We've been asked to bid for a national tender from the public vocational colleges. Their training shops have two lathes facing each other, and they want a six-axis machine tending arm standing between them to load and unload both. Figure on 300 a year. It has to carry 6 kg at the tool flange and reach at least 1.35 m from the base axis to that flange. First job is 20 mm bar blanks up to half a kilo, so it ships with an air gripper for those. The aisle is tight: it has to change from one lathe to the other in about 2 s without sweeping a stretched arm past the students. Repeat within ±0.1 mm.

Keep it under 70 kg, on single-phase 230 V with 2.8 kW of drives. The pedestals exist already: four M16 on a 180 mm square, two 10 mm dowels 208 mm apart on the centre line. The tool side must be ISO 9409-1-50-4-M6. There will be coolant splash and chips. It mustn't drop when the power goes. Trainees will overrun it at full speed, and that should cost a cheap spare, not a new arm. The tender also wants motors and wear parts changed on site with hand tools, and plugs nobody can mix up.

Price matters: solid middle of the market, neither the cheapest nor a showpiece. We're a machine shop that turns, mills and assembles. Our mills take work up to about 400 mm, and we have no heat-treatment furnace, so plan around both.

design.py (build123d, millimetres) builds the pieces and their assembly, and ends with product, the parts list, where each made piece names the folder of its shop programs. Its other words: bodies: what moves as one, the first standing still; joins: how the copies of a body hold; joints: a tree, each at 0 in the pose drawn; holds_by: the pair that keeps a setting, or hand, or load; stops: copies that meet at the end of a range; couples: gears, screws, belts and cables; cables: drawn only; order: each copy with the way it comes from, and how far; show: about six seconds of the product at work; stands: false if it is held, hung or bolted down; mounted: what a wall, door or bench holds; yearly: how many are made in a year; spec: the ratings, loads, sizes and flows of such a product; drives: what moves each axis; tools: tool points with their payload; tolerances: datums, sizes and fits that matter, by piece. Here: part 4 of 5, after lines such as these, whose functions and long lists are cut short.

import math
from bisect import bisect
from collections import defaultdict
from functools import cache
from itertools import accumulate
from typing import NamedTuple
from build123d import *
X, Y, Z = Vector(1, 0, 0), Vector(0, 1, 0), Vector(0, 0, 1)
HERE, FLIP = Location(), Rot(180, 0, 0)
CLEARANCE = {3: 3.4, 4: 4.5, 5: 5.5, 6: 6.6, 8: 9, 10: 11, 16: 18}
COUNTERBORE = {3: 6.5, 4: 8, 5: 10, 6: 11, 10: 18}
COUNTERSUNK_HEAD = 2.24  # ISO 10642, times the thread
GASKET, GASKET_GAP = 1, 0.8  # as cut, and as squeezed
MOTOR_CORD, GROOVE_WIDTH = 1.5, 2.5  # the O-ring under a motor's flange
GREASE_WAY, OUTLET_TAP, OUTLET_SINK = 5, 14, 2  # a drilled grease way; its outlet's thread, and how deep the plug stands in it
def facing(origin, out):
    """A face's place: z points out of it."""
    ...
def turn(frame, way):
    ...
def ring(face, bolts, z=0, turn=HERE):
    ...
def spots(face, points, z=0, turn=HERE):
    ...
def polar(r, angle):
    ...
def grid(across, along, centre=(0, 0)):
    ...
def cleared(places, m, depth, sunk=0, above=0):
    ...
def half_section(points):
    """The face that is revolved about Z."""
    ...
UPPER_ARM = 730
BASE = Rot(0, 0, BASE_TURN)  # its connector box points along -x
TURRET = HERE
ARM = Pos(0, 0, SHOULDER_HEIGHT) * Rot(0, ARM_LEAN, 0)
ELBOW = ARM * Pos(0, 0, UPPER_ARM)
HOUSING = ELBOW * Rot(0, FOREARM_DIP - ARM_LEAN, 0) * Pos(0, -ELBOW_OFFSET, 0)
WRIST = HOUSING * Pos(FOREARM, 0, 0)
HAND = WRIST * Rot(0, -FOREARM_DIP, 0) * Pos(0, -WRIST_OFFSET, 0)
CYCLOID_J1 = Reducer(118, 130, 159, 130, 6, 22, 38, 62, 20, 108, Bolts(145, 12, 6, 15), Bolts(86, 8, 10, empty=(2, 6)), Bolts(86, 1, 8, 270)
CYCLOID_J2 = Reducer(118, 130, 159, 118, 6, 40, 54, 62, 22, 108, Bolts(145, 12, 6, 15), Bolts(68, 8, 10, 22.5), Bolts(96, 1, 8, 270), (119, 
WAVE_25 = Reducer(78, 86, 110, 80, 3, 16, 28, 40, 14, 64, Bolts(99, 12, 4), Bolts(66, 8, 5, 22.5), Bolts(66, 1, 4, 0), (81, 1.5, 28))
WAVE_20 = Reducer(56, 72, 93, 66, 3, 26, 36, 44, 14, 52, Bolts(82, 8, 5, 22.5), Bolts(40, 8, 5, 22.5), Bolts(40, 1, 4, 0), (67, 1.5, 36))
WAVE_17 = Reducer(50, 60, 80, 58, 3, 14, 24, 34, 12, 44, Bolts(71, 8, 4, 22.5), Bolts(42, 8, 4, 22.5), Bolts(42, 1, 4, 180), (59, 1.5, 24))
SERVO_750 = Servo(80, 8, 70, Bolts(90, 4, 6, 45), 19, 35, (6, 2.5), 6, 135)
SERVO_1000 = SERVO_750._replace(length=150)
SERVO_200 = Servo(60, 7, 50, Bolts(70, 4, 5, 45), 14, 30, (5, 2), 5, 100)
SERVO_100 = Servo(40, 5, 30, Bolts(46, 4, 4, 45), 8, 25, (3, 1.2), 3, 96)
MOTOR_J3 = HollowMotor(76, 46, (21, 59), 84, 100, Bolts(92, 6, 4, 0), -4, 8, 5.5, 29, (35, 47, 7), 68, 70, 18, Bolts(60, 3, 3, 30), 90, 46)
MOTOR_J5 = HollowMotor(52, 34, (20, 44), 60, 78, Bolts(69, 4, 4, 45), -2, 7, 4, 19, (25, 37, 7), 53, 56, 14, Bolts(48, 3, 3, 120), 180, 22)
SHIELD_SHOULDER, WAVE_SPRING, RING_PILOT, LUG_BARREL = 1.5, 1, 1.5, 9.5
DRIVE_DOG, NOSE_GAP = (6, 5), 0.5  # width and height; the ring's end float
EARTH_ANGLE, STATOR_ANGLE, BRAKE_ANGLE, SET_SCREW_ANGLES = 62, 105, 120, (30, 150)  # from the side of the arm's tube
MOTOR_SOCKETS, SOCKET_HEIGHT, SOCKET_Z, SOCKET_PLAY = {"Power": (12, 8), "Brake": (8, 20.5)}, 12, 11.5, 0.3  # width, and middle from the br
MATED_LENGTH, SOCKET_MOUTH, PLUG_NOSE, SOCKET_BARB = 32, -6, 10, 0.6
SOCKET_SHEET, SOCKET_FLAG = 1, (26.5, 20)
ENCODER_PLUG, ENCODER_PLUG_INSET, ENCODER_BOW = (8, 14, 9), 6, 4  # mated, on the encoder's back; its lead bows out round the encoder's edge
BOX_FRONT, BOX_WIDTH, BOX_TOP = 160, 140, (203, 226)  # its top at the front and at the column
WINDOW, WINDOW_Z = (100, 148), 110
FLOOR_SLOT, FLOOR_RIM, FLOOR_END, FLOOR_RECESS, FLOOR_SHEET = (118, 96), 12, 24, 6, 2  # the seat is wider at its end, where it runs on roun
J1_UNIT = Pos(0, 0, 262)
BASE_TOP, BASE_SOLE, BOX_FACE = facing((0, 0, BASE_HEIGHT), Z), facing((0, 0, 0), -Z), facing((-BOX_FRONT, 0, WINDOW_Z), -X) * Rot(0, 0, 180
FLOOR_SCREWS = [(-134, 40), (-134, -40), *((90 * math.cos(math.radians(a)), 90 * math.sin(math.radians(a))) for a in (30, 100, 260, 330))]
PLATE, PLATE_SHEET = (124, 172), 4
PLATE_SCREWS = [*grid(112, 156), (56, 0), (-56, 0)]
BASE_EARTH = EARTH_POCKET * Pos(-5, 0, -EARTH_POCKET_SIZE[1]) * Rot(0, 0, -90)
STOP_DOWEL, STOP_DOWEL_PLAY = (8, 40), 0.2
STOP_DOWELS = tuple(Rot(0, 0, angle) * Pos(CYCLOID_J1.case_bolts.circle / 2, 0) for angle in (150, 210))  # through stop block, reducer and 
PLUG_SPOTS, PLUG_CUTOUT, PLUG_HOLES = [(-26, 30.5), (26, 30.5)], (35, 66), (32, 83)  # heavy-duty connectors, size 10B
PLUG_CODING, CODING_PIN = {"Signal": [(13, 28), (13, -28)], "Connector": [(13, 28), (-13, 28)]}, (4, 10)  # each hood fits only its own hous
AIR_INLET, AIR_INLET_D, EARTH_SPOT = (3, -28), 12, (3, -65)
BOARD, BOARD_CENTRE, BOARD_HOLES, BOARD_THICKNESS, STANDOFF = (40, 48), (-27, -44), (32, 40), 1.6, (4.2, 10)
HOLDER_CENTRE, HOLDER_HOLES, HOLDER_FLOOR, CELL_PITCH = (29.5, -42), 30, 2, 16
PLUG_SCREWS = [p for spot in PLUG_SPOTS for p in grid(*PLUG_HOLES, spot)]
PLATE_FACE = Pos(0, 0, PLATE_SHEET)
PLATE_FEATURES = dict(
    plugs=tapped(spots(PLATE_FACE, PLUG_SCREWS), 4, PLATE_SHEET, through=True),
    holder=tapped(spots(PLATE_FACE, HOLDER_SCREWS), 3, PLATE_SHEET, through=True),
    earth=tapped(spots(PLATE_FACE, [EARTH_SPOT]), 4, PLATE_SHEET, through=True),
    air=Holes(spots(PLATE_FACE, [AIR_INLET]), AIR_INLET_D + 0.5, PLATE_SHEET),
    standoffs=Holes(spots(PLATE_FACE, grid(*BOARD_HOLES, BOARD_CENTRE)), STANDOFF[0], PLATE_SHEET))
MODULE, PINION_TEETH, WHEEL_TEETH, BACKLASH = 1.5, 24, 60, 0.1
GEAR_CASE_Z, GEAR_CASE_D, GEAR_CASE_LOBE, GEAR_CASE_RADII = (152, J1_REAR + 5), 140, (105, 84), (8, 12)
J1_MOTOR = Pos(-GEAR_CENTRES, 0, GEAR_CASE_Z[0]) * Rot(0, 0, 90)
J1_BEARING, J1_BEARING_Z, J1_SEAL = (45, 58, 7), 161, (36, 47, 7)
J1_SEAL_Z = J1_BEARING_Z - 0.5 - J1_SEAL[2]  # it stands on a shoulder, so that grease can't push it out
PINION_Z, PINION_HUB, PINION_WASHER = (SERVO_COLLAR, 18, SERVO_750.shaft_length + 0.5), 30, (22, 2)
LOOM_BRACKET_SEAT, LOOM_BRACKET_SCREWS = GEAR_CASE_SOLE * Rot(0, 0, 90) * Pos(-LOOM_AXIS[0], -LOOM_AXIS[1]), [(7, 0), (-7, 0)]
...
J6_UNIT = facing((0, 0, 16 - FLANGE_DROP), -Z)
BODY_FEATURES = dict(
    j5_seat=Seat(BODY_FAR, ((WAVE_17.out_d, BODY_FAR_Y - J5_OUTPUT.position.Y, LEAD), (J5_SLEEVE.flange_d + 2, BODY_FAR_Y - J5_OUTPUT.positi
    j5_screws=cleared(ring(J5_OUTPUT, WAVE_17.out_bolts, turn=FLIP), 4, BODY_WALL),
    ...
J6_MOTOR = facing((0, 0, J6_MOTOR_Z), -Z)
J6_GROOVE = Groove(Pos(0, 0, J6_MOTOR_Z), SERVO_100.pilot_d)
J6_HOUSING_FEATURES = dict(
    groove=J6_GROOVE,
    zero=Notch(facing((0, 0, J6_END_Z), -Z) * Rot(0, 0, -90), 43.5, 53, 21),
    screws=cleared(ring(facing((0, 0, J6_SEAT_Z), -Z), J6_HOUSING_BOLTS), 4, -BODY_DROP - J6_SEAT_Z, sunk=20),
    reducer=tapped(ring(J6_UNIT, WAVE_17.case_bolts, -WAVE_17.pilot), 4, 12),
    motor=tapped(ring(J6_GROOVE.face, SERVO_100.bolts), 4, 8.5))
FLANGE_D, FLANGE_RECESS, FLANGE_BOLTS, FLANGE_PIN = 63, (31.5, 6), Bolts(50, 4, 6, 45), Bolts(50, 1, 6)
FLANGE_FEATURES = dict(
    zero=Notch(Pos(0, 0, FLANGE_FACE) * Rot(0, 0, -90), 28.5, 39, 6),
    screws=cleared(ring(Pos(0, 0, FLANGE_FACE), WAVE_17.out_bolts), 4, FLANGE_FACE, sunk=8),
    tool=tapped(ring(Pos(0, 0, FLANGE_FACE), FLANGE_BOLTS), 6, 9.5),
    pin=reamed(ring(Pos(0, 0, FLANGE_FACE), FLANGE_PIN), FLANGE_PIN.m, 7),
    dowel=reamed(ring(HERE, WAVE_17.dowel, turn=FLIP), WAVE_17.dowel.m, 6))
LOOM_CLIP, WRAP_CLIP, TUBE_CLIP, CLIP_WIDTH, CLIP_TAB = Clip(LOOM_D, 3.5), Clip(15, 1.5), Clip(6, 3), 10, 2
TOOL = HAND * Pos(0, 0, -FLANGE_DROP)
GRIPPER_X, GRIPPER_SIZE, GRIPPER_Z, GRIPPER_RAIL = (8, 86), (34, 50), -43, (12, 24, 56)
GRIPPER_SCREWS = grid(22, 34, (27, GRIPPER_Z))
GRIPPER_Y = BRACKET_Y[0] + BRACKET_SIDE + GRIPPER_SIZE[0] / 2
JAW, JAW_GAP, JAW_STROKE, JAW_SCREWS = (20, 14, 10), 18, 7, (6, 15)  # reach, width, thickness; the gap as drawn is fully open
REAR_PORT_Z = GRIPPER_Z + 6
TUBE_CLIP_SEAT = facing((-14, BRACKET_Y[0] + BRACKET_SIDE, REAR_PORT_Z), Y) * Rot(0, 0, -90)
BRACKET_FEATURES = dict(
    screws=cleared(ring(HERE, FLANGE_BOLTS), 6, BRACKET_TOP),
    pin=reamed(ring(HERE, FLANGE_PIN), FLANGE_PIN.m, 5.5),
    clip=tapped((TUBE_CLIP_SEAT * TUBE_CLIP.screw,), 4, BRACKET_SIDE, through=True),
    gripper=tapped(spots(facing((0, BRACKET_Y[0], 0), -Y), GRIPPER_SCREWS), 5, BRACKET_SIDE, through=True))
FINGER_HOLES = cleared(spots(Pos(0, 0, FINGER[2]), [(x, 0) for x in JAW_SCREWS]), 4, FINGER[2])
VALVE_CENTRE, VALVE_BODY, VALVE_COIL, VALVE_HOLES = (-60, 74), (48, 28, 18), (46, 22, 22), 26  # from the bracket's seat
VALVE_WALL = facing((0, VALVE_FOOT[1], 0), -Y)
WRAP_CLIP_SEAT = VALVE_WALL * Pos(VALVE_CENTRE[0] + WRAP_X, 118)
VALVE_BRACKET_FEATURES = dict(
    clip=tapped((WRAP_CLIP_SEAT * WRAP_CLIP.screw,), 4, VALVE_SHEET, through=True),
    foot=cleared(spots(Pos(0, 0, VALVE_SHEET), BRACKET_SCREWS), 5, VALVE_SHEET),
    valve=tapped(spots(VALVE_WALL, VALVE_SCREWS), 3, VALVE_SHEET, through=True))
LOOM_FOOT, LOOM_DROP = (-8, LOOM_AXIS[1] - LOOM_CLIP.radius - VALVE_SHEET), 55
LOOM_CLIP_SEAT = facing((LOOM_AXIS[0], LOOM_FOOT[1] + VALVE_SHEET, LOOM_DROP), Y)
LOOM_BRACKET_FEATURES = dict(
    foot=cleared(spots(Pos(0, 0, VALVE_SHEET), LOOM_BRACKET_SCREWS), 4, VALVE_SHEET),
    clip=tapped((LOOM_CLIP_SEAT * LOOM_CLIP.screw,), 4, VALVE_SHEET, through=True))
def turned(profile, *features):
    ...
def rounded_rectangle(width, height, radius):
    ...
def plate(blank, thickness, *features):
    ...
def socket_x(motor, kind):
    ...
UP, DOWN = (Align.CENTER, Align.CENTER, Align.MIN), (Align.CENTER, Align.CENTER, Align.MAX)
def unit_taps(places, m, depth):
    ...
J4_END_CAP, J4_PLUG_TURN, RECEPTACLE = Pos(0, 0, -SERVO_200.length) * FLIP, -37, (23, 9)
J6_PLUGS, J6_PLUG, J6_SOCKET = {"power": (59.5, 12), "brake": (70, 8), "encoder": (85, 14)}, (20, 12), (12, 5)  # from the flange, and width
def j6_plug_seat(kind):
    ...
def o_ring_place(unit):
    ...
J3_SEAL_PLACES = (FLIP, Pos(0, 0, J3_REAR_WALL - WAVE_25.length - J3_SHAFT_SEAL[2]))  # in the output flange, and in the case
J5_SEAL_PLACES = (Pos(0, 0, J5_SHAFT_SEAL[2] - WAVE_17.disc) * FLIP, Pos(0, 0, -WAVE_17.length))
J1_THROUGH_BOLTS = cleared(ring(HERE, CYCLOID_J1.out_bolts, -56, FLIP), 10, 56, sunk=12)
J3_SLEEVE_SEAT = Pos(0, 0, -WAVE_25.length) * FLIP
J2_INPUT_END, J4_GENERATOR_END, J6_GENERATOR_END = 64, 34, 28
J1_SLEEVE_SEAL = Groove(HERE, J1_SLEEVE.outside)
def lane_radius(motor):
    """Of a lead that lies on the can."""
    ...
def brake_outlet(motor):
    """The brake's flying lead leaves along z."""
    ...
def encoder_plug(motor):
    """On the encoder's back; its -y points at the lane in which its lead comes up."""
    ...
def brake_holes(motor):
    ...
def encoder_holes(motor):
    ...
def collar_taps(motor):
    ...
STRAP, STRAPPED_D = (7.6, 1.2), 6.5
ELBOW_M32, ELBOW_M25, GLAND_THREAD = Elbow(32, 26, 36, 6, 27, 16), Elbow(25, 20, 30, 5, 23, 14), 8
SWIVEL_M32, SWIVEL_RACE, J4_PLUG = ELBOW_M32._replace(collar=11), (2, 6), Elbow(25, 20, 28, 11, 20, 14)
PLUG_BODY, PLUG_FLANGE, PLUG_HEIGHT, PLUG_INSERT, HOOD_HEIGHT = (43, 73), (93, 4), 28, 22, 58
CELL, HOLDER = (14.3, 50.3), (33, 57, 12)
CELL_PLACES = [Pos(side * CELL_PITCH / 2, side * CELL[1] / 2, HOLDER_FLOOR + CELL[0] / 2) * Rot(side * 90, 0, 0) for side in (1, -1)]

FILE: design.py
def make_cell():
    return turned([(0, 0), (CELL[0] / 2, 0, 0.4), (CELL[0] / 2, 49.1, 0.4), (2.55, 49.1), (2.55, CELL[1]), (0, CELL[1])])


def make_cell_holder():
    with BuildPart() as holder:
        extrude(rounded_rectangle(*HOLDER[:2], 3), amount=HOLDER[2], dir=Z)
        with Locations(*CELL_PLACES):  # each trough closes a little over its cell
            Cylinder(CELL[0] / 2 + 0.15, CELL[1], align=UP, mode=Mode.SUBTRACT)
        with Locations(*[(0, side * HOLDER_HOLES / 2, HOLDER[2]) for side in (1, -1)]):
            CounterBoreHole(CLEARANCE[3] / 2, COUNTERBORE[3] / 2, HOLDER[2] - HOLDER_FLOOR)
    return holder.part


def make_earth_lug():
    with BuildPart() as lug:
        with BuildSketch():
            Circle(4)
            Rectangle(4, 12, align=(Align.CENTER, Align.MIN))
            Circle(2.15, mode=Mode.SUBTRACT)
        extrude(amount=1)
        with Locations((0, LUG_BARREL, 0)):
            Box(4, 5, 4, align=UP)
    return lug.part


GRIPPER = Pos(GRIPPER_X[1], GRIPPER_Y, GRIPPER_Z)  # the root of its rail, in the tool's frame
GRIPPER_HOLES = cleared(spots(facing((0, GRIPPER_Y + GRIPPER_SIZE[0] / 2, 0), Y), [(x, -z) for x, z in GRIPPER_SCREWS]), 5, GRIPPER_SIZE[0], sunk=3)
GRIPPER_PORTS = [facing((GRIPPER_X[1] - 22, GRIPPER_Y, GRIPPER_Z - GRIPPER_SIZE[1] / 2), -Z), facing((GRIPPER_X[0], TUBE_CLIP_SEAT.position.Y + TUBE_CLIP.radius, REAR_PORT_Z), -X)]
GRIPPER_SWITCH = Pos(GRIPPER_X[0] + 14, GRIPPER_Y + 10, GRIPPER_Z - GRIPPER_SIZE[1] / 2)
JAW_TAPS = unit_taps(spots(Pos(GRIPPER_RAIL[0] + 0.5, 0, JAW_GAP / 2 + JAW[2]), [(x, 0) for x in JAW_SCREWS]), 4, JAW[2])
PORT = (10, 12)  # a push-in fitting


def jaw_section(play=0):
    """A tee that runs in the rail, and the arm that stands out of it."""
    with BuildSketch() as outline:
        with Locations((5, 0)):
            Rectangle(6 + 2 * play, JAW[1] + 5 + 2 * play)
            Rectangle(GRIPPER_RAIL[0] - 5 + JAW[0], JAW[1] + 2 * play, align=(Align.MIN, Align.CENTER))
    return outline.sketch.face()


def make_gripper_body():
    with BuildPart() as body:
        with Locations(GRIPPER):
            Box(GRIPPER_X[1] - GRIPPER_X[0], *GRIPPER_SIZE, align=(Align.MAX, Align.CENTER, Align.CENTER))
            chamfer(body.edges().filter_by(Axis.X), 2)
            Box(*GRIPPER_RAIL, align=(Align.MIN, Align.CENTER, Align.CENTER))
        for side in (1, -1):
            extrude(GRIPPER * Pos(0, 0, side * (JAW_GAP / 2 - JAW_STROKE)) * jaw_section(0.05), amount=JAW_STROKE + JAW[2], dir=side * Z, mode=Mode.SUBTRACT)
        with Locations(*GRIPPER_PORTS):
            Cylinder(PORT[0] / 2, PORT[1], align=UP)
        with Locations(GRIPPER_SWITCH):
            Box(20, 4, 4, align=DOWN)
        add(GRIPPER_HOLES.cutters(), mode=Mode.SUBTRACT)
    return body.part


def make_gripper_jaw():
    return plate(Pos(0, 0, JAW_GAP / 2) * jaw_section(), JAW[2], JAW_TAPS)


VALVE = VALVE_WALL * Pos(*VALVE_CENTRE)
VALVE_SCREW_HOLES = cleared(spots(Pos(0, 0, VALVE_BODY[2]), [(side * VALVE_HOLES / 2, 0) for side in (1, -1)]), 3, VALVE_BODY[2], sunk=1)
VALVE_PORTS = [facing((x, VALVE_BODY[1] / 2, VALVE_BODY[2] / 2), Y) for x in (-14, 2, 14)]  # supply, then the two outlets


def make_valve_body():
    with BuildPart() as valve:
        Box(*VALVE_BODY, align=UP)
        chamfer(valve.edges().filter_by(Axis.X), 1)
        with Locations(*VALVE_PORTS):
            Cylinder(PORT[0] / 2, PORT[1], align=UP)
        with Locations(*[facing((x, -VALVE_BODY[1] / 2, VALVE_BODY[2] / 2), -Y) for x in (-8, 8)]):  # silencers in the exhausts
            Cone(4.5, 3, 8, align=UP)
        add(VALVE_SCREW_HOLES.cutters(), mode=Mode.SUBTRACT)
    return valve.part


def make_valve_coil(plug=True):
    """At the valve's +x end. One coil has the keyed plug that both share on top; in the other's post the link is potted."""
    start, (length, height, width) = VALVE_BODY[0] / 2, VALVE_COIL
    top = [(start + length, 36), (start + 10, 36), (start + 10, 29), (start + length - 14, 29)] if plug else [(start + length, 30), (start + length - 14, 30)]
    with BuildPart() as coil:
        with BuildSketch():
            Polygon((start, -height / 2), (start + length, -height / 2), *top, (start + length - 14, height / 2), (start, height / 2), align=None)
        extrude(amount=width / 2, both=True)
        chamfer(coil.edges().filter_by(Axis.Z).group_by(Axis.X)[-1], 2)
    return coil.part


# ================================================================== standard parts
CAP_HEAD = {3: (5.5, 2.5), 4: (7, 3), 5: (8.5, 4), 6: (10, 5), 10: (16, 8)}  # ISO 4762: head, key
BUTTON_HEAD = {3: (5.7, 1.65, 2), 4: (7.6, 2.2, 2.5)}  # ISO 7380: head, height, key


def socket_screw(head, m, length, key, top, depth):
    with BuildPart() as screw:
        revolve(half_section([(0, -length), (m / 2, -length, min(0.12 * m, 0.6)), *head, (0, top)]), Axis.Z)
        with BuildSketch(Plane.XY.offset(top)):
            RegularPolygon(key / 2, 6, major_radius=False)
        extrude(amount=-depth, mode=Mode.SUBTRACT)
    return screw.part


def cap_screw(m, length):
    d, key = CAP_HEAD[m]
    return socket_screw([(m / 2, 0), (d / 2, 0), (d / 2, m, 0.1 * m)], m, length, key, m, 0.55 * m)


def button_screw(m, length):
    d, high, key = BUTTON_HEAD[m]
    return socket_screw([(m / 2, 0), (d / 2, 0), (d / 2, 0.15 * high), (0.44 * d, 0.5 * high), (0.24 * d, high)], m, length, key, high, 0.6 * high)


def countersunk_screw(m, length):
    r = COUNTERSUNK_HEAD * m / 2
    return socket_screw([(m / 2, m / 2 - r), (r, 0)], m, length, {4: 2.5, 5: 3}[m], 0, 0.44 * m)


def make_grease_plug():
    return socket_screw([(4, 0)], 8, 10, 4, 0, 3.9)


def make_set_screw():
    return socket_screw([(1.5, 0)], 3, 4, 1.5, 0, 2)


def dowel(d, length):
    return turned([(0, 0), (d / 2, 0, 0.1 * d), (d / 2, length, 0.1 * d), (0, length)])


# ================================================================== where each copy sits, in the order of assembly
places, bodies, joins, standard = defaultdict(list), defaultdict(list), [], {}
SCREW_KINDS = {"Screw": "ISO4762", "Button screw": "ISO7380", "Countersunk screw": "ISO10642"}


def add_copy(piece, body, place):
    places[piece].append(place)
    bodies[body].append(name := f"{piece}-{len(places[piece])}")
    return name


def step(names, along, travel):
    """One step of the assembly; it comes from the z of the place 'along'."""
    return {"put": names, "from": [round(v, 6) for v in Plane(along).z_dir], "travel": travel}


def put(piece, body, place, along=None, travel=60, **held):
    """held: press or glue, and the copy that holds it."""
    name = add_copy(piece, body, place)
    joins.extend([name, other, how] for how, other in held.items())
    return step([name], along or place, travel)


def together(*steps):
    return {**steps[0], "put": [name for one in steps for name in one["put"]]}


def group(name, steps, along, travel):
    first = {"put": steps[0]["put"]}
    return [{"group": name, "steps": [first, *steps[1:]]}, step(["@" + name], along, travel)]


def screws(m, length, body, frame, seats, travel=None, kind="Screw"):
    """Screws that come the same way go in one step."""
    piece, steps = f"{kind} M{m}x{length}", {}
    standard[piece] = f"{SCREW_KINDS[kind]} M{m}x{length}"
    for seat in seats:
        one = put(piece, body, frame * seat, travel=travel or length + 20)
        way = tuple(round(v, 3) + 0 for v in one["from"])
        steps[way] = together(steps[way], one) if way in steps else one
    return list(steps.values())


def pin(d, length, body, place, holder, travel=60):
    # m6 in H7 is only a light drive fit, and the mating piece shuts the pin in
    standard[piece := f"Dowel {d}x{length}"] = f"ISO2338 {d}x{length}"
    return put(piece, body, place, travel=travel, press=holder)


def clocking_pin(unit, body, frame, holder, length):
    """It is pressed into a reducer's output flange while an anvil still reaches the back of that."""
    return pin(unit.dowel.m, length, body, ring(frame, unit.dowel, -1.5 * unit.dowel.m)[0], holder, travel=120)


def link_pin(unit, body, frame, holder, length):
    """A sealed reducer's output flange can't be backed, so its pin is pressed into the link, on the bench, and slides into the flange."""
    return pin(unit.dowel.m, length, body, ring(frame, unit.dowel, 1.5 * unit.dowel.m, FLIP)[0], holder)


def far_side(holes):
    """Where the heads bear if the screws come from the other end of through holes."""
    return [place * Pos(0, 0, -holes.depth) * FLIP for place in holes.places]


def servo_unit(axis, body, place, turn=0):
    return together(*(put(f"{axis} {part}", body, place, place * FLIP, 160) for part in ("motor", "brake", "encoder")), put(f"{axis} motor rotor", f"{axis} rotor", place * Rot(0, 0, turn)))

def servo_screws(servo, length, body, place):
    return screws(servo.bolts.m, length, body, place, ring(HERE, servo.bolts, -servo.flange, FLIP), servo.length + 40)


def bearing(name, place, outer, inner, holder, shaft, travel, fits=("glue", "press")):
    """The pressed ring goes in first; its mate slides over the other ring, with a retaining compound that a puller frees."""
    return together(put(f"{name} outer ring", outer, place, travel=travel, **{fits[0]: holder}), put(f"{name} inner ring", inner, place, **{fits[1]: shaft}))


def seal_ring(axis, unit, body, frame):
    return put(f"{axis} O-ring", body, frame * o_ring_place(unit), frame * FLIP, 40)


def face_seal(groove, body, frame, kind="Face"):
    return put(f"{kind} O-ring {groove.ring_bore}", body, frame * groove.face * Pos(0, 0, MOTOR_CORD / 2 - groove.depth), travel=40)


def motor_seal(groove, body, frame):
    return face_seal(groove, body, frame, "Motor")


def outlet_parts(features, body, frame):
    return [put("Grease plug", body, frame * features["outlet"].places[0] * Pos(0, 0, -OUTLET_SINK)), face_seal(features["grease_seal"], body, frame)]


def case_seats(unit, z, turn=HERE):
    return ring(HERE, unit.case_bolts, -z, turn)


def neck_seal(neck, body, frame):
    """It is stretched over the spigot's end."""
    return {"put": [add_copy(f"Spigot O-ring {neck.ring_bore}", body, frame * neck.face * Pos(0, 0, -neck.land - neck.width / 2))], "in_place": "opened"}


def buffers(body, seats):
    return [one for seat in seats for one in (put("Stop buffer", body, seat), *screws(3, 20, body, seat, BUFFER_HOLE.seats(), kind="Button screw"))]


def clip_on(piece, clip, body, seat, length):
    return [put(piece, body, seat, travel=30), *screws(4, length, body, seat, [clip.screw * Pos(0, 0, CLIP_TAB)])]


def shaft_seals(axis, output, case, seats):
    """They come in the reducer. output, case: body and frame of each."""
    return [put(f"{axis} shaft seal", body, frame * seat) for (body, frame), seat in zip((output, case), seats)]


def hollow_motor(axis, motor, body, can):
    """The coupling ring is stuck on the reducer's dogs with its paste. The motor goes in with its dogs set to the free slots and 24 V on its brake, so that they find them.
    Encoder and brake unscrew from the rear, with the motor in place."""
    rotor, shaft, holder, front = f"{axis} rotor", f"{axis} rotor shaft-1", f"{axis} motor can-1", can * FLIP
    floating, back = can * Pos(0, 0, motor.front_bearing), can * motor.side * Pos(0, 0, motor.end)
    sockets = {kind: back * Pos(socket_x(motor, kind), 0, SOCKET_Z) for kind in MOTOR_SOCKETS}
    return [
        put(f"{axis} coupling ring", rotor, can * Pos(0, 0, motor.hub + NOSE_GAP / 2), travel=150),
        *group(f"{axis} motor", [
            put(f"{axis} rotor shaft", rotor, can),
            put(f"{axis} magnet ring", rotor, can, travel=110, glue=shaft),
            bearing(f"{axis} bearing", can * Pos(0, 0, motor.wall), body, rotor, holder, shaft, 60),
            put(f"{axis} motor can", body, can, travel=120),
            put(f"{axis} stator", body, can, front, 80, glue=holder),
            put("Lead grommet", body, can * motor.can_features["lead"].places[0], travel=20, press=holder),
            together(put(f"{axis} bearing outer ring", body, floating, front), put(f"{axis} bearing inner ring", rotor, floating, press=shaft)),
            put(f"{axis} wave spring", body, floating * Pos(0, 0, -WAVE_SPRING), front),
            put(f"{axis} end shield", body, can, front),
            *screws(3, 10, body, can, motor.can_features["shield"].seats(), 110),
            put("Earth lug", body, can * motor.earth, can * motor.earth * Rot(0, 90, 0), 30),
            *screws(4, 5, body, can * motor.earth, [Pos(0, 0, 1)], 110),
            together(put(f"{axis} brake", body, can), put(f"{axis} brake disc", rotor, can)),
            *screws(3, 16, body, can, brake_holes(motor).seats()),
            together(put(f"{axis} encoder", body, can), put(f"{axis} encoder disc", rotor, can)),
            put(f"{axis} socket bracket", body, back),
            *screws(3, 16, body, can, [seat * Pos(0, 0, sheet) for seat, sheet in zip(encoder_holes(motor).seats(), (SOCKET_SHEET, 0, SOCKET_SHEET))]),
            *(put("Set screw M3x4", rotor, can * place, travel=30) for place in collar_taps(motor).places),
            *(put(f"{kind} socket", body, place, place * ACROSS, 30, snap=f"{axis} socket bracket-1") for kind, place in sockets.items())], can, 150),
        *screws(4, 20, body, can, motor.can_features["screws"].seats(), 150),
        *(put(f"{kind} plug", body, place, place * ACROSS * FLIP, 30) for kind, place in sockets.items())]


def motor_cover(axis, body, can, piece, cover, frame, neck):
    """A strap holds the leads on the can, and the cover slides over its O-ring."""
    seat, strap = frame * neck.face * Pos(0, 0, -COVER_SPIGOT), add_copy(f"{axis} loom strap", body, can)
    joins.append([strap, f"{axis} motor can-1", "tie"])
    return [{"put": [strap], "in_place": "tied"}, neck_seal(neck, body, frame), put(piece, body, seat), *screws(3, 6, body, seat, cover.holes.seats(), kind="Button screw")]


def flange_screws(side):
    """The forearm's upper (1) or lower (-1) screws are brought in beside its tube, and tightened with a long key."""
    seats = [seat for seat in SOCKET_FEATURES["flange"].seats() if side * seat.position.Y > 0]
    names = screws(FOREARM_BOLTS.m, 12, "forearm", HOUSING * J4_UNIT, seats)[0]["put"]
    return {"put": names, "path": [list(turn(HOUSING, move)) for move in (25 * X, 50 * side * Z, -150 * Y)]}


def on_gasket(gasket, body, face):
    return put(gasket, body, face * Pos(0, 0, (GASKET_GAP - GASKET) / 2))


ACROSS = facing((0, 0, 0), Y)
J1_FRAME, J1_DRIVE = BASE * J1_UNIT, BASE * J1_MOTOR
PLATE_FRAME = BASE * BOX_FACE * Pos(0, 0, GASKET_GAP)
BOARD_FRAME = PLATE_FRAME * Pos(*BOARD_CENTRE, PLATE_SHEET - STANDOFF[1]) * Rot(0, 180, 0)
HOLDER_FRAME = PLATE_FRAME * Pos(*HOLDER_CENTRE) * Rot(0, 180, 0)
EARTH_FRAME = PLATE_FRAME * Pos(*EARTH_SPOT) * Rot(0, 180, 0)
GLAND_FRAME = GLAND_FACE * Pos(0, 0, GASKET_GAP)
SHOULDER_FITTING = GLAND_FRAME * GLAND_PLATE_TOP * Pos(*SHOULDER_OUTLET) * Rot(0, 0, 180)
ROOT_COVER_FRAME = ARM * ROOT_LEDGE * Pos(0, 0, GASKET_GAP)
ROOT_FITTING = ROOT_COVER_FRAME * Pos(*ROOT_INLET, ROOT_COVER) * Rot(0, 0, -100)
TOP_FITTING = HOUSING * DRUM_TOP * Pos(OUTLET_X, 0) * Rot(0, 0, 180)
BOTTOM_FITTING = HOUSING * DRUM_BOTTOM * Pos(-OUTLET_X, 0) * Rot(0, 0, 88)
MOTOR_FITTING = HOUSING * J4_MOTOR * J4_END_CAP * Rot(0, 0, J4_PLUG_TURN)
FOREARM_FITTING = HOUSING * FOREARM_INLET * Pos(0, 0, SADDLE_HEIGHT) * Rot(0, 0, 212)
VALVE_FRAME = HOUSING * BRACKET_SEAT * VALVE
LOOM_FRAME = BASE * LOOM_BRACKET_SEAT
PLUG_FRAMES = {name: PLATE_FRAME * PLATE_FACE * Pos(*spot) for name, spot in zip(PLUG_CODING, PLUG_SPOTS)}
JAW_FRAMES = {"upper jaw": TOOL * GRIPPER, "lower jaw": TOOL * GRIPPER * FLIP}
FINGER_SEAT = Pos(GRIPPER_RAIL[0] + 0.5, 0, JAW_GAP / 2 + JAW[2])
WHEEL_PHASE = 180 / WHEEL_TEETH  # a gap faces the pinion's tooth

# Every screw, plug and fitting goes in with a medium thread-locker, which also seals the threads that go through a wall.
order = [
    {"put": [add_copy("Base", "base", BASE)]},
    # J1: reducer and turret from above, the input stage from below, where its motor is also changed
    together(put("J1 reducer case", "base", J1_FRAME, travel=100), put("J1 reducer carrier", "turret", J1_UNIT), put("J1 reducer input", "J1 wheel", BASE * Rot(0, 0, WHEEL_PHASE))),
    *group("stop", [put("Stop block", "base", BASE * STOP_SEAT),
                    *(pin(*STOP_DOWEL, "base", BASE * STOP_SEAT * place * Pos(0, 0, STOP_BASE - 2) * FLIP, "Stop block-1") for place in STOP_DOWELS)], HERE, 70),
    *screws(6, 30, "base", J1_FRAME, [s for s in case_seats(CYCLOID_J1, CYCLOID_J1.flange) if s.position.X > STOP_REACH], 80),
    *screws(6, 45, "base", BASE * STOP_SEAT, STOP_FEATURES["screws"].seats(), 80),
    face_seal(J1_SLEEVE_SEAL, "turret", J1_UNIT),
    put("J1 sleeve", "turret", J1_UNIT, travel=140),
    *screws(3, 6, "turret", J1_UNIT, J1_SLEEVE.holes.seats()),
    clocking_pin(CYCLOID_J1, "turret", J1_UNIT, "J1 reducer carrier-1", 20),
    *group("turret", [put("Turret", "turret", TURRET),
                      put("J1 stop dog", "turret", J1_DOG_SEAT),
                      *screws(5, 16, "turret", J1_DOG_SEAT, spots(HERE, DOG_SCREWS, J1_DOG_HEIGHT - DOG_SINK[1])),
                      *buffers("turret", J1_BUFFERS),
                      *outlet_parts(TURRET_FEATURES, "turret", TURRET),
                      put("J2 stop dog", "turret", J2_DOG_SEAT),
                      *screws(6, 30, "turret", TURRET, TURRET_FEATURES["j2_dog"].seats(), 80),
                      *(pin(*STOP_DOWEL, "turret", J2_DOG_SEAT * place * Pos(0, 0, J2_WEB - 1 - STOP_DOWEL[1]), "J2 stop dog-1", 80) for place in J2_DOG_DOWELS)], HERE, 40),
    *screws(10, 60, "turret", J1_UNIT, J1_THROUGH_BOLTS.seats(), 300),
    put("J1 wheel", "J1 wheel", BASE * Rot(0, 0, WHEEL_PHASE), FLIP, 220),
    *screws(4, 25, "J1 wheel", BASE * Rot(0, 0, WHEEL_PHASE), WHEEL_HOLES.seats(), 220),
    put("J1 O-ring", "base", J1_FRAME * o_ring_place(CYCLOID_J1), FLIP, 220),
    bearing("J1 bearing", BASE * Pos(0, 0, J1_BEARING_Z + J1_BEARING[2]) * FLIP, "base", "J1 wheel", "J1 gear case-1", "J1 wheel-1", 190),
    *group("gear case", [put("J1 gear case", "base", BASE),
                         put("J1 lip seal", "base", BASE * Pos(0, 0, J1_SEAL_Z), press="J1 gear case-1"),
                         *(put("Grease plug", "base", BASE * GEAR_CASE_FEATURES[hole].places[0]) for hole in ("drain", "filler")), motor_seal(J1_GROOVE, "base", BASE)], FLIP, 220),
    *screws(5, 40, "base", BASE, GEAR_CASE_FEATURES["screws"].seats(), 230),
    put("J1 sleeve bush", "turret", J1_UNIT, FLIP, 170, press="J1 sleeve-1"),
    *group("J1 drive", [servo_unit("J1", "base", J1_DRIVE, -90), put("J1 pinion", "J1 rotor", J1_DRIVE * Rot(0, 0, -90)),
                        put("Pinion washer", "J1 rotor", J1_DRIVE * Pos(0, 0, PINION_Z[2])),
                        *screws(6, 16, "J1 rotor", J1_DRIVE, [Pos(0, 0, PINION_Z[2] + PINION_WASHER[1])])], FLIP, 210),
    *servo_screws(SERVO_750, 20, "base", J1_DRIVE),
    put("Loom grommet", "turret", J1_UNIT, FLIP, 290, press="J1 sleeve-1"),
    *group("loom bracket", [put("Loom bracket", "base", LOOM_FRAME), *clip_on("Loom clip", LOOM_CLIP, "base", LOOM_FRAME * LOOM_CLIP_SEAT, 6)], FLIP, 170),
    *screws(4, 10, "base", LOOM_FRAME, LOOM_BRACKET_FEATURES["foot"].seats(), 170),
    # J2: all from behind
    *group("J2 reducer", [together(put("J2 reducer case", "turret", J2_CASE), put("J2 reducer carrier", "upper arm", ARM * J2_UNIT)),
                          clocking_pin(CYCLOID_J2, "upper arm", ARM * J2_UNIT, "J2 reducer carrier-1", 20)], J2_CASE * FLIP, 90),
    seal_ring("J2", CYCLOID_J2, "turret", J2_CASE),
    put("J2 adapter", "turret", J2_ADAPTER),
    *screws(6, 35, "turret", J2_ADAPTER, J2_ADAPTER_FEATURES["screws"].seats(), 70),
    put("Grease plug", "turret", J2_ADAPTER * J2_ADAPTER_FEATURES["grease"].places[0]),
    motor_seal(J2_GROOVE, "turret", J2_ADAPTER),
    *group("J2 drive", [servo_unit("J2", "turret", J2_MOTOR), put("J2 input gear", "J2 rotor", J2_MOTOR),
                        *screws(6, 40, "J2 rotor", J2_MOTOR, [Pos(0, 0, J2_INPUT_END)])], J2_MOTOR * FLIP, 90),
    *servo_screws(SERVO_1000, 16, "turret", J2_MOTOR),
    on_gasket("Gland gasket", "turret", GLAND_FACE),
    put("Gland plate", "turret", GLAND_FRAME),
    *screws(4, 16, "turret", GLAND_FRAME, GLAND_PLATE_FEATURES["screws"].seats()),
    put("Conduit elbow M32", "turret", SHOULDER_FITTING),
    *(put(f"J2 {lead} socket", "turret", GLAND_FRAME * GLAND_PLATE_FEATURES[lead].places[0], travel=20) for lead in ("power", "encoder")),
    # the upper arm is bonded and screwed in a jig that keeps J2 and J3 parallel
    *group("upper arm", [put("Arm root", "upper arm", ARM),
                         *buffers("upper arm", [ARM * seat for seat in J2_BUFFERS]),
                         *outlet_parts(ROOT_FEATURES, "upper arm", ARM),
                         put("Upper tube", "upper arm", ARM, glue="Arm root-1"),
                         *screws(NECK_SCREWS.m, 12, "upper arm", ARM, ROOT_FEATURES["neck"].seats(), kind="Countersunk screw"),
                         *group("elbow", [put("Elbow", "upper arm", ELBOW, glue="Upper tube-1"),
                                          link_pin(WAVE_25, "upper arm", ELBOW * J3_UNIT, "Elbow-1", 10)], ELBOW, 60),
                         *screws(NECK_SCREWS.m, 12, "upper arm", ELBOW, ELBOW_FEATURES["neck"].seats(), kind="Countersunk screw")], J2_UNIT, 190),
    *screws(10, 30, "upper arm", ARM, ROOT_FEATURES["j2_screws"].seats(), 190),
    on_gasket("Root gasket", "upper arm", ARM * ROOT_LEDGE),
    put("Root cover", "upper arm", ROOT_COVER_FRAME, travel=80),
    *screws(4, 16, "upper arm", ROOT_COVER_FRAME, ROOT_COVER_FEATURES["screws"].seats(), 80, "Button screw"),
    together(put("Swivel nipple", "upper arm", ROOT_FITTING, travel=80), put("Swivel elbow", "swivel", ROOT_FITTING)),
    # J3: the reducer is screwed to the forearm housing first
    *group("forearm housing", [
        together(put("J3 circular spline", "forearm housing", HOUSING * J3_CASE), put("J3 flexspline", "upper arm", ELBOW * J3_UNIT), put("J3 wave generator", "J3 rotor", ELBOW * J3_CAN),
                 *shaft_seals("J3", ("upper arm", ELBOW * J3_UNIT), ("forearm housing", HOUSING * J3_CASE), J3_SEAL_PLACES)),
        put("J3 sleeve", "forearm housing", HOUSING * J3_CASE * J3_SLEEVE_SEAT, travel=180),
        *screws(3, 6, "forearm housing", HOUSING * J3_CASE * J3_SLEEVE_SEAT, J3_SLEEVE.holes.seats()),
        seal_ring("J3", WAVE_25, "forearm housing", HOUSING * J3_CASE),
        put("Forearm housing", "forearm housing", HOUSING, HOUSING * J3_CASE * FLIP),
        *screws(4, 20, "forearm housing", HOUSING * J3_CASE, case_seats(WAVE_25, WAVE_25.flange), 60)], ELBOW * J3_UNIT * FLIP, 200),
    *screws(5, 20, "upper arm", ELBOW, far_side(ELBOW_FEATURES["j3_screws"]), 150),
    *hollow_motor("J3", MOTOR_J3, "upper arm", ELBOW * J3_CAN),
    put("J3 sleeve bush", "forearm housing", HOUSING * J3_CASE * J3_SLEEVE_SEAT, ELBOW * J3_CAN, press="J3 sleeve-1"),
    *motor_cover("J3", "upper arm", ELBOW * J3_CAN, "Elbow cover", ELBOW_COVER, ELBOW, ELBOW_FEATURES["seal"]),
    # J4
    *group("J4 reducer", [together(put("J4 circular spline", "forearm housing", HOUSING * J4_UNIT), put("J4 flexspline", "forearm", HOUSING * J4_UNIT)),
                          clocking_pin(WAVE_20, "forearm", HOUSING * J4_UNIT, "J4 flexspline-1", 10)], HOUSING * J4_ADAPTER, 110),
    seal_ring("J4", WAVE_20, "forearm housing", HOUSING * J4_UNIT),
    put("J4 adapter", "forearm housing", HOUSING * J4_ADAPTER, travel=90),
    *screws(5, 30, "forearm housing", HOUSING * J4_ADAPTER, J4_ADAPTER_FEATURES["screws"].seats(), 90),
    motor_seal(J4_GROOVE, "forearm housing", HOUSING * J4_ADAPTER),
    *group("J4 drive", [servo_unit("J4", "forearm housing", HOUSING * J4_MOTOR), put("J4 wave generator", "J4 rotor", HOUSING * J4_MOTOR),
                        *screws(5, 16, "J4 rotor", HOUSING * J4_MOTOR, [Pos(0, 0, J4_GENERATOR_END)])], HOUSING * J4_ADAPTER, 90),
    *servo_screws(SERVO_200, 16, "forearm housing", HOUSING * J4_MOTOR),
    bearing("J4 bearing", HOUSING * HOUSING_FRONT * Pos(0, 0, -J4_SEAL[2] - J4_BEARING[2]), "forearm housing", "forearm", "Forearm housing-1", "Forearm hub-1", 70, ("press", "glue")),
    put("J4 lip seal", "forearm housing", HOUSING * HOUSING_FRONT * FLIP, HOUSING * HOUSING_FRONT, press="Forearm housing-1"),
    *group("forearm hub", [put("Forearm hub", "forearm", HOUSING * J4_UNIT),
                           pin(FOREARM_DOWEL.m, 10, "forearm", ring(HOUSING * J4_UNIT, FOREARM_DOWEL, HUB_END - HUB_FEATURES["flange_dowel"].depth)[0], "Forearm hub-1")], HOUSING * J4_UNIT, 110),
    *screws(5, 20, "forearm", HOUSING * J4_UNIT, far_side(HUB_FEATURES["screws"]), 150),
    face_seal(HUB_FEATURES["seal"], "forearm", HOUSING * J4_UNIT),
    # the forearm is bonded in a jig too, and flanged to the hub
    *group("forearm", [put("Forearm tube", "forearm", HOUSING),
                       put("Forearm socket", "forearm", HOUSING * J4_UNIT, HOUSING * HOUSING_REAR, glue="Forearm tube-1"),
                       *screws(4, 10, "forearm", HOUSING, FOREARM_FEATURES["hub"].seats(), kind="Countersunk screw"),
                       put("Wrist housing", "forearm", WRIST, HOUSING * FOREARM_AXIS, glue="Forearm tube-1"),
                       *screws(4, 10, "forearm", HOUSING, FOREARM_FEATURES["wrist"].seats(), kind="Countersunk screw"),
                       put("Forearm saddle", "forearm", HOUSING * FOREARM_INLET, glue="Forearm tube-1"),
                       *screws(4, 8, "forearm", HOUSING * FOREARM_INLET, SADDLE_FEATURES["screws"].seats())], HOUSING * FOREARM_AXIS, 60),
    *(flange_screws(side) for side in (1, -1)),
    *(put("Conduit elbow M25", "forearm housing", place) for place in (TOP_FITTING, BOTTOM_FITTING)),
    put("J4 plug", "forearm housing", MOTOR_FITTING),
    put("Forearm elbow fitting", "forearm", FOREARM_FITTING),
    put("Gland M16", "forearm housing", HOUSING * HOUSING_FEATURES["valve_gland"].places[0]),
    # J5
    *group("J5 reducer", [
        together(put("J5 circular spline", "forearm", WRIST * J5_UNIT), put("J5 flexspline", "wrist", HAND * J5_OUTPUT), put("J5 wave generator", "J5 rotor", WRIST * J5_CAN),
                 *shaft_seals("J5", ("wrist", HAND * J5_OUTPUT), ("forearm", WRIST * J5_UNIT), J5_SEAL_PLACES)),
        seal_ring("J5", WAVE_17, "forearm", WRIST * J5_UNIT)], WRIST * J5_UNIT, 60),
    *screws(4, 20, "forearm", WRIST * J5_UNIT, case_seats(WAVE_17, WAVE_17.flange), 60),
    put("J5 sleeve", "wrist", HAND * J5_OUTPUT, travel=140),
    *screws(3, 6, "wrist", HAND * J5_OUTPUT, J5_SLEEVE.holes.seats()),
    *hollow_motor("J5", MOTOR_J5, "forearm", WRIST * J5_CAN),
    put("J5 sleeve bush", "wrist", HAND * J5_OUTPUT, WRIST * J5_CAN, press="J5 sleeve-1"),
    *motor_cover("J5", "forearm", WRIST * J5_CAN, "Wrist cover", WRIST_COVER, WRIST, WRIST_FEATURES["seal"]),
    *group("wrist body", [put("Wrist body", "wrist", HAND), link_pin(WAVE_17, "wrist", HAND * J5_OUTPUT, "Wrist body-1", 10)], HAND * J5_OUTPUT, 60),
    *screws(4, 16, "wrist", HAND, far_side(BODY_FEATURES["j5_screws"]), 120),

    # J6
    *group("J6 drive", [put("J6 housing", "wrist", HAND), motor_seal(J6_GROOVE, "wrist", HAND), servo_unit("J6", "wrist", HAND * J6_MOTOR), *servo_screws(SERVO_100, 12, "wrist", HAND * J6_MOTOR),
                        put("J6 wave generator", "J6 rotor", HAND * J6_MOTOR), *screws(3, 10, "J6 rotor", HAND * J6_MOTOR, [Pos(0, 0, J6_GENERATOR_END)], 50)], HAND * J6_UNIT, 110),
    *screws(4, 20, "wrist", HAND, J6_HOUSING_FEATURES["screws"].seats(), 80),
    *group("J6 reducer", [together(put("J6 circular spline", "wrist", HAND * J6_UNIT), put("J6 flexspline", "flange", HAND * J6_UNIT)),
                          clocking_pin(WAVE_17, "flange", HAND * J6_UNIT, "J6 flexspline-1", 10),
                          seal_ring("J6", WAVE_17, "wrist", HAND * J6_UNIT)], HAND * J6_UNIT, 60),
    *screws(4, 20, "wrist", HAND * J6_UNIT, case_seats(WAVE_17, WAVE_17.flange), 60),
    *group("tool flange", [put("Tool flange", "flange", HAND * J6_UNIT),
                           pin(FLANGE_PIN.m, 12, "flange", HAND * J6_UNIT * FLANGE_FEATURES["pin"].places[0] * Pos(0, 0, -7), "Tool flange-1")], HAND * J6_UNIT, 60),
    *screws(4, 16, "flange", HAND * J6_UNIT, FLANGE_FEATURES["screws"].seats()),
    put("J6 cap", "wrist", HAND, HAND * J6_UNIT, press="J6 housing-1"),
    *(put(f"J6 {kind} plug", "wrist", HAND * J6_MOTOR * j6_plug_seat(kind)) for kind in J6_PLUGS),
    on_gasket("Wrist gasket", "wrist", HAND * BODY_NEAR),
    put("Wrist lid", "wrist", HAND * BODY_NEAR * Pos(0, 0, GASKET_GAP)),
    *screws(3, 8, "wrist", HAND * BODY_NEAR, spots(HERE, BODY_LID_SCREWS, GASKET_GAP + BODY_LID_SHEET), kind="Button screw"),
    # connector plate with the encoders' battery, and the floor plate
    on_gasket("Connector gasket", "base", BASE * BOX_FACE),
    *group("connector plate", [
        put("Connector plate", "base", PLATE_FRAME),
        put("Air inlet", "base", PLATE_FRAME * PLATE_FEATURES["air"].places[0]),
        put("Air inlet nut", "base", PLATE_FRAME * Pos(*AIR_INLET) * FLIP),
        together(*(put("Standoff", "base", PLATE_FRAME * place * FLIP, PLATE_FRAME, press="Connector plate-1") for place in PLATE_FEATURES["standoffs"].places)),
        put("Battery board", "base", BOARD_FRAME),
        *screws(3, 6, "base", BOARD_FRAME, spots(HERE, grid(*BOARD_HOLES), BOARD_THICKNESS), kind="Button screw"),
        put("Cell holder", "base", HOLDER_FRAME),
        *screws(3, 6, "base", HOLDER_FRAME, spots(HERE, [(0, HOLDER_HOLES / 2), (0, -HOLDER_HOLES / 2)], HOLDER_FLOOR), kind="Button screw"),
        together(*(put("Cell", "base", HOLDER_FRAME * place, HOLDER_FRAME, snap="Cell holder-1") for place in CELL_PLACES)),
        put("Earth lug", "base", EARTH_FRAME),
        *screws(4, 5, "base", EARTH_FRAME, [Pos(0, 0, 1)]),
        together(*(put(f"{name} housing", "base", place) for name, place in PLUG_FRAMES.items())),
        *screws(4, 8, "base", PLATE_FRAME * PLATE_FACE, spots(HERE, PLUG_SCREWS, PLUG_FLANGE[1]), 70)], PLATE_FRAME, 60),
    *screws(4, 12, "base", PLATE_FRAME, spots(PLATE_FACE, PLATE_SCREWS), 70),
    together(*(put(f"{name} hood", "base", place) for name, place in PLUG_FRAMES.items())),
    put("Earth lug", "base", BASE * BASE_EARTH),
    *screws(4, 8, "base", BASE * BASE_EARTH, [Pos(0, 0, 1)]),
    on_gasket("Floor gasket", "base", BASE * BASE_SOLE * Pos(0, 0, -FLOOR_RECESS)),
    put("Floor plate", "base", BASE * Pos(0, 0, FLOOR_RECESS - GASKET_GAP - FLOOR_SHEET), FLIP),
    *screws(4, 8, "base", BASE, spots(BASE_SOLE, FLOOR_SCREWS, FLOOR_SHEET + GASKET_GAP - FLOOR_RECESS), kind="Button screw"),
    # gripper and valve
    put("Gripper bracket", "flange", TOOL, TOOL * FLIP),
    *screws(6, 16, "flange", TOOL, far_side(BRACKET_FEATURES["screws"]), 110),
    together(put("Gripper body", "flange", TOOL, TOOL * facing((0, 0, 0), X), 90), *(put("Gripper jaw", body, frame) for body, frame in JAW_FRAMES.items())),
    *screws(5, 40, "flange", TOOL, GRIPPER_HOLES.seats(), 90),
    *clip_on("Tube clip", TUBE_CLIP, "flange", TOOL * TUBE_CLIP_SEAT, 10),
    *(one for body, frame in JAW_FRAMES.items() for one in (put("Finger", body, frame * FINGER_SEAT), *screws(4, 16, body, frame * FINGER_SEAT, FINGER_HOLES.seats()))),
    put("Valve bracket", "forearm housing", HOUSING * BRACKET_SEAT),
    *screws(5, 10, "forearm housing", HOUSING * BRACKET_SEAT, VALVE_BRACKET_FEATURES["foot"].seats(), 110),
    together(put("Valve body", "forearm housing", VALVE_FRAME, travel=110),
             *(put(piece, "forearm housing", VALVE_FRAME * Pos(0, 0, VALVE_BODY[2] / 2) * Rot(0, turn, 0)) for piece, turn in (("Valve coil", 0), ("Linked valve coil", 180)))),
    *screws(3, 20, "forearm housing", VALVE_FRAME, VALVE_SCREW_HOLES.seats(), 110),
    *clip_on("Wrap clip", WRAP_CLIP, "forearm housing", HOUSING * BRACKET_SEAT * WRAP_CLIP_SEAT, 6),
]


# ================================================================== the harness
FREE_LOOP, FREE_ARC, LEAST_BEND = 40, math.radians(12), 3  # the least radius of a bend, times the diameter


class Corner(NamedTuple):
    """A cable is laid from corner to corner, and bends round each."""
    body: str
    point: Vector
    radius: float


def on(body, frame, *points):
    """points: (x, y, z) in the frame; a fourth number is the radius of a wide bend."""
    return [Corner(body, (frame * Pos(*p[:3])).position, p[3] if len(p) > 3 else 0) for p in points]


def ways(before, corner, after):
    return (corner.point - before.point).normalized(), (after.point - corner.point).normalized()


def lane(corners, offset):
    """The same run, so far to one side: a lead keeps its place in the bundle round every bend."""
    out = [corners[0]._replace(point=corners[0].point + offset)]
    for before, corner, after in zip(corners, corners[1:], corners[2:]):
        coming, going = ways(before, corner, after)
        slip = offset.dot(going) / (1 + coming.dot(going))
        out.append(Corner(corner.body, corner.point + offset - coming * slip, corner.radius - offset.dot((going - coming * coming.dot(going)).normalized())))
        offset -= (coming + going) * slip
    return [*out, corners[-1]._replace(point=corners[-1].point + offset)]


def stations(corners):
    """Body, point and direction at both ends of a run, and at steps round each bend. Between two wide bends on different bodies it hangs free."""
    out = [(corners[0].body, corners[0].point, (corners[1].point - corners[0].point).normalized())]
    for before, corner, after in zip(corners, corners[1:], corners[2:]):
        coming, going = ways(before, corner, after)
        angle, inward = math.radians(coming.get_angle(going)), going - coming * coming.dot(going)
        start, inward = corner.point - coming * corner.radius * math.tan(angle / 2), inward.normalized() if angle > 1e-4 else inward
        first, rest = (min(angle / 2, FREE_ARC) if other.body != corner.body and min(other.radius, corner.radius) > FREE_LOOP else 0 for other in (before, after))
        last = angle - rest
        steps = math.ceil((last - first) / 0.55 + 0.01)
        for a in (first + (last - first) * k / steps for k in range(steps + 1)):
            out.append((corner.body, start + (coming * math.sin(a) + inward * (1 - math.cos(a))) * corner.radius, coming * math.cos(a) + inward * math.sin(a)))
    out.append((corners[-1].body, corners[-1].point, (corners[-1].point - corners[-2].point).normalized()))
    return [one for one, following in zip(out, out[1:]) if (following[1] - one[1]).length > 1] + out[-1:]


def cable(d, finish, *runs):
    through = stations([corner._replace(radius=max(corner.radius, LEAST_BEND * d)) for run in runs for corner in run])
    return {"d": d, "finish": finish, "through": [[body, [round(v, 2) for v in point], [round(v, 4) for v in way]] for body, point, way in through]}


def local(frame, corner):
    return (frame.inverse() * Pos(corner.point)).position


def fitting_run(body, place, size):
    """Out through a conduit elbow: the inner end of its thread, its corner, and the floor of its socket."""
    return on(body, place, (0, 0, -GLAND_THREAD), (*size.corner, size.bend), tuple(size.mouth - X * (size.socket - 5)))


# Where the loom twists, in the sleeves of J1, J3 and J5, the leads have no jackets: their fine-stranded ETFE cores lie loose and greased in a braid,
# 5% longer than the way between the clamps, and are laid untwisted at the middle of the joint's range. At J1 the clamps are the clip below and the grommet
# in the sleeve's top, so that the leads lie still in the turret; further on, the straps on the motor cans and the fixed conduit elbows. The jackets run on through each clamp.
HEAVY, POWER, ENCODER, SIGNAL = (9, "orange rubber"), (STRAPPED_D, "orange rubber"), (5.5, "green rubber"), (3.5, "black rubber")
AIR, EARTH, BRAKE, BATTERY, SWITCH = (6, "#ff7a50 plastic"), (2.5, "yellow rubber"), (3, "grey rubber"), (1.5, "red rubber"), (2.5, "grey rubber")
PHASES = (4, "black rubber")  # a stator's three cores in a glass sleeve
CONDUIT, LOOM_Z, INSERT_X = "#2a2626 plastic", GEAR_CASE_Z[0] - LOOM_DROP, PLUG_INSERT - PLATE_SHEET - GASKET_GAP - BOX_FRONT
# Each lead that rises through J1: its kind, and its place in the bundle.
LEADS = {"J2 power": (HEAVY, (14.6, -1.6)), "J3 power": (POWER, (0.9, 6)), "J4 power": (POWER, (-6.5, -6.2)), "J5 power": (POWER, (0.8, -6.9)), "J6 power": (POWER, (-6.5, 6.1)),
         "J3 encoder": (ENCODER, (-9.4, 0)), "J4 encoder": (ENCODER, (7.5, -5.7)), "J5 encoder": (ENCODER, (3.7, -0.6)), "J6 encoder": (ENCODER, (8.4, 3.6)),
         "J2 encoder": (ENCODER, (14.7, 6.4)), "valve": (SIGNAL, (6.1, 8.4)), "air": (AIR, (-2.8, 0))}
# Its place where the clip and the grommet squeeze the bundle round.
GATHERED = {"J2 power": (7.4, -0.9), "J3 power": (-1, 8.7), "J4 power": (-7.1, -5.1), "J5 power": (-1.8, -8.6), "J6 power": (-6.6, 5.7), "J3 encoder": (-9.2, 0.4),
            "J4 encoder": (4.3, -7.3), "J5 encoder": (0.7, -3.2), "J6 encoder": (1.9, 3.6), "J2 encoder": (6.9, 6.2), "valve": (3.9, 9.5), "air": (-3.6, 0.4)}
POWER_SIDE = [name for name in LEADS if name.endswith("power")]
SIGNAL_SIDE = [name for name in LEADS if name not in (*POWER_SIDE, "air")]
# Those that go on through J3: the angle from the tube's side at which each passes the motor, and its place in the sleeve (radius, angle).
PAST_J3 = {"air": (12, (0, 0)), "J4 power": (-12, (7.5, 240)), "J4 encoder": (29, (7.5, 190)), "J5 power": (20.5, (7.5, 90)), "J5 encoder": (37, (7.5, 141)),
           "J6 power": (-29, (7.5, 38)), "J6 encoder": (-37, (7.5, -12)), "valve": (-20.5, (7.5, 295))}

# The root's elbow swivels in service and has no clamp. Its seal carries it along as the arm leans forward; leaning back, the conduit pulls it round, by 110 degrees at most.
# So 470 of conduit keep a radius of three diameters over J2's whole range, and the leads take that twist over the 1.3 m between the turret's elbow and J3's strap.
SHOULDER_RUN, ROOT_RUN = fitting_run("turret", SHOULDER_FITTING, ELBOW_M32), fitting_run("swivel", ROOT_FITTING, SWIVEL_M32)
SHOULDER_LOOP = [*on("turret", TURRET, (-164, SHOULDER_RUN[1].point.Y, JUNCTION_Z, 100), (-175, -80, 270, 100)), *on("swivel", ROOT_FITTING, (92, 0, SWIVEL_M32.corner.Z, 100))]
RISER_X = -3.5
RISER = [*on("base", HERE, (RISER_X, 0, LOOM_Z)), *on("turret", TURRET, (RISER_X, 0, TUNNEL_Z, 27), (RISER_X, JUNCTION_Y + 4, TUNNEL_Z, 30))]
TRUNK_RUN = [*RISER, *on("turret", TURRET, (SHOULDER_OUTLET[0], TURRET_REAR_Y - 10, JUNCTION_Z, 30)), SHOULDER_RUN[1], *SHOULDER_LOOP, ROOT_RUN[1],
             *on("upper arm", ARM, (0, 0, ROOT_INLET[1], 30), (0, 0, UPPER_ARM - 200))]

TOP_RUN, BOTTOM_RUN = (fitting_run("forearm housing", place, ELBOW_M25) for place in (TOP_FITTING, BOTTOM_FITTING))
MOTOR_RUN = fitting_run("forearm housing", MOTOR_FITTING, J4_PLUG)
FOREARM_RUN = fitting_run("forearm", FOREARM_FITTING, ELBOW_M25)
MOTOR_LOOP = [*on("forearm housing", TOP_FITTING, (80, 0, ELBOW_M25.corner.Z, 75)), *on("forearm housing", MOTOR_FITTING, (80, 0, J4_PLUG.corner.Z, 75))]
# This one is 430 long: wrapped round the forearm at the end of J4's range it needs 365, and the rest goes into its bends.
FOREARM_LOOP = [*on("forearm housing", BOTTOM_FITTING, (214, 0, ELBOW_M25.corner.Z, 75)), *on("forearm housing", HOUSING, (132, -182, -74, 75)),
                *on("forearm", FOREARM_FITTING, (80, 0, ELBOW_M25.corner.Z, 75))]
WRIST_LANES = {"J5 power": (4.6, 180), "J5 encoder": (4.6, 90), "J6 power": (4.6, 0), "J6 encoder": (4.6, 270)}
BASE_LANE, BASE_LANE_PITCH, J1_LANE, J1_LEAD_Z = 54, 7.5, 45, 147  # between J1's motor and the wall


def from_base(name, start):
    """From its connector to the clip under J1's sleeve. It sags beside J1's motor, so that the connector plate comes out far enough to change the cells."""
    x, y, _ = local(BASE, start)
    side, k = (-1, POWER_SIDE.index(name)) if name in POWER_SIDE else (1, SIGNAL_SIDE.index(name) if name in SIGNAL_SIDE else -1)
    aside, (drop, high, low) = side * BASE_LANE, (first + k * BASE_LANE_PITCH for first in (-86, 111, 32))
    if name == "air":
        high, inlet = WINDOW_Z + AIR_INLET[1], -AIR_INLET[0]
        plate_end = [(GLAND_THREAD - PLATE_SHEET - GASKET_GAP - BOX_FRONT, inlet, high), (-132, inlet, high), (-132, aside, high)]
    else:
        plate_end = [(INSERT_X, 38 * side, high), (INSERT_X + 6, 38 * side, high)]
    return on("base", BASE, *plate_end, (drop, aside, high), (drop, aside, low), (x - 18, aside, low), (x, y, low))


def from_clip(name, corners):
    """A lead's lane in a run that rises through J1, with its way there."""
    (x, y), run = GATHERED[name], lane(corners, Vector(*LEADS[name][1]))
    upright = [corner._replace(point=Vector(x, y, corner.point.Z)) for corner in run[:2]]
    return [*from_base(name, upright[0]), *upright, *run[2:]]


def trunk(name):
    """From the base to the top of the upper arm."""
    return from_clip(name, TRUNK_RUN)


def onto_can(body, can, motor, angle, radius):
    """Toward the can of a hollow motor, to turn along it: angle counts from the tube's side."""
    (x, y), (far_x, far_y), z = polar(radius, motor.lead_angle + angle), polar(34, motor.lead_angle), motor.iron[0] + 7
    return on(body, can, (x + far_x, y + far_y, z), (x, y, z))


def power_corners(body, can, motor):
    """From under the strap, round the brake and the encoder, to the power plug."""
    x, z, r = socket_x(motor, "Power"), motor.end + SOCKET_Z, lane_radius(motor)
    return on(body, can * motor.side, (*polar(r, -motor.spread), motor.rear + 9), (*polar(r + 6, -motor.spread - 45), z), (x, -MATED_LENGTH / 2 - 20, z), (x, -MATED_LENGTH / 2, z))


def motor_lead(name, body, can, motor):
    """The last stretch: along the can under its strap, and to a plug behind the encoder."""
    r, z = lane_radius(motor), ENCODER_PLUG[2] / 2
    if name.endswith("power"):
        return [*onto_can(body, can, motor, -motor.spread, r), *power_corners(body, can, motor)]
    return [*onto_can(body, can, motor, motor.spread, r), *on(body, can * motor.side, (*polar(r, motor.spread), motor.rear + 2), (*polar(r + ENCODER_BOW, motor.spread), motor.end + z)),
            *on(body, can * encoder_plug(motor), (0, -ENCODER_PLUG[1] / 2, z))]


def socket_tails(body, can, motor):
    """The flying leads of stator, earth lug and brake to their sockets, and the brake's pair from the end of the power lead to its own plug."""
    frame, r, z, end = can * motor.side, motor.can_d / 2, motor.end + SOCKET_Z, MATED_LENGTH / 2
    power, brake = (socket_x(motor, kind) for kind in MOTOR_SOCKETS)
    lug, outlet = ((motor.side.inverse() * place).position for place in (motor.earth * Pos(0, LUG_BARREL, 4), brake_outlet(motor) * Pos(0, 0, 5)))
    rise, over = polar(r + 7.5, STATOR_ANGLE), z + (SOCKET_HEIGHT - BRAKE[0]) / 2
    return [cable(*PHASES, on(body, frame, (*polar(motor.stator_d / 2 - 2, STATOR_ANGLE), motor.lead_z - 0.8), (*rise, motor.lead_z - 0.8), (*rise, z - 2), (power, end + 7, z - 2), (power, end, z - 2))),
            cable(*EARTH, on(body, frame, tuple(lug), (lug.X, lug.Y, z + 3), (power + 2, end + 6, z + 3), (power + 2, end, z + 3))),
            cable(*BRAKE, on(body, frame, tuple(outlet), (outlet.X, outlet.Y, motor.brake_end), (brake + 3, end + 12, z - 6), (brake, end + 4, z), (brake, end, z))),
            cable(*BRAKE, on(body, frame, (power + 4, -end, over), (power + 4, -end - 10.5, over), (brake - 2, -end - 10.5, over), (brake - 2, -end, over)))]


def past_motor(name, body, can, motor, angle, back, place):
    """Along the can under its strap, and round inside the cover into the sleeve."""
    radius, way = (motor.can_d + LEADS[name][0][0]) / 2, motor.lead_angle + angle
    return [*onto_can(body, can, motor, angle, radius),
            *on(body, can, (*polar(radius, way), motor.rear + 3), (*polar(motor.can_d / 2 + 14, way), back), (place.X, place.Y, back))]


def out_of_drum(name, run):
    """Through J3, and on along a run that leaves the drum behind it."""
    angle, place = PAST_J3[name]
    (x, z), can = polar(*place), ELBOW * J3_CAN
    out = on("forearm housing", HOUSING, (x, local(HOUSING, run[0]).Y, z))
    return [*trunk(name), *past_motor(name, "upper arm", can, MOTOR_J3, angle, MOTOR_J3.end + 29, local(can, out[0])), *out, *run]


def drum_mouth(x, side):
    return on("forearm housing", HOUSING, (x, OUTLET_Y, side * 28))


def j4_lead(name, side):
    plugs = on("forearm housing", MOTOR_FITTING, (0, 0, J4_PLUG.collar))
    return out_of_drum(name, lane([*plugs, MOTOR_RUN[1], *MOTOR_LOOP[::-1], TOP_RUN[1], *drum_mouth(OUTLET_X, 1)], turn(MOTOR_FITTING, Y * side * J4_PLUG.bore / 5))[::-1])
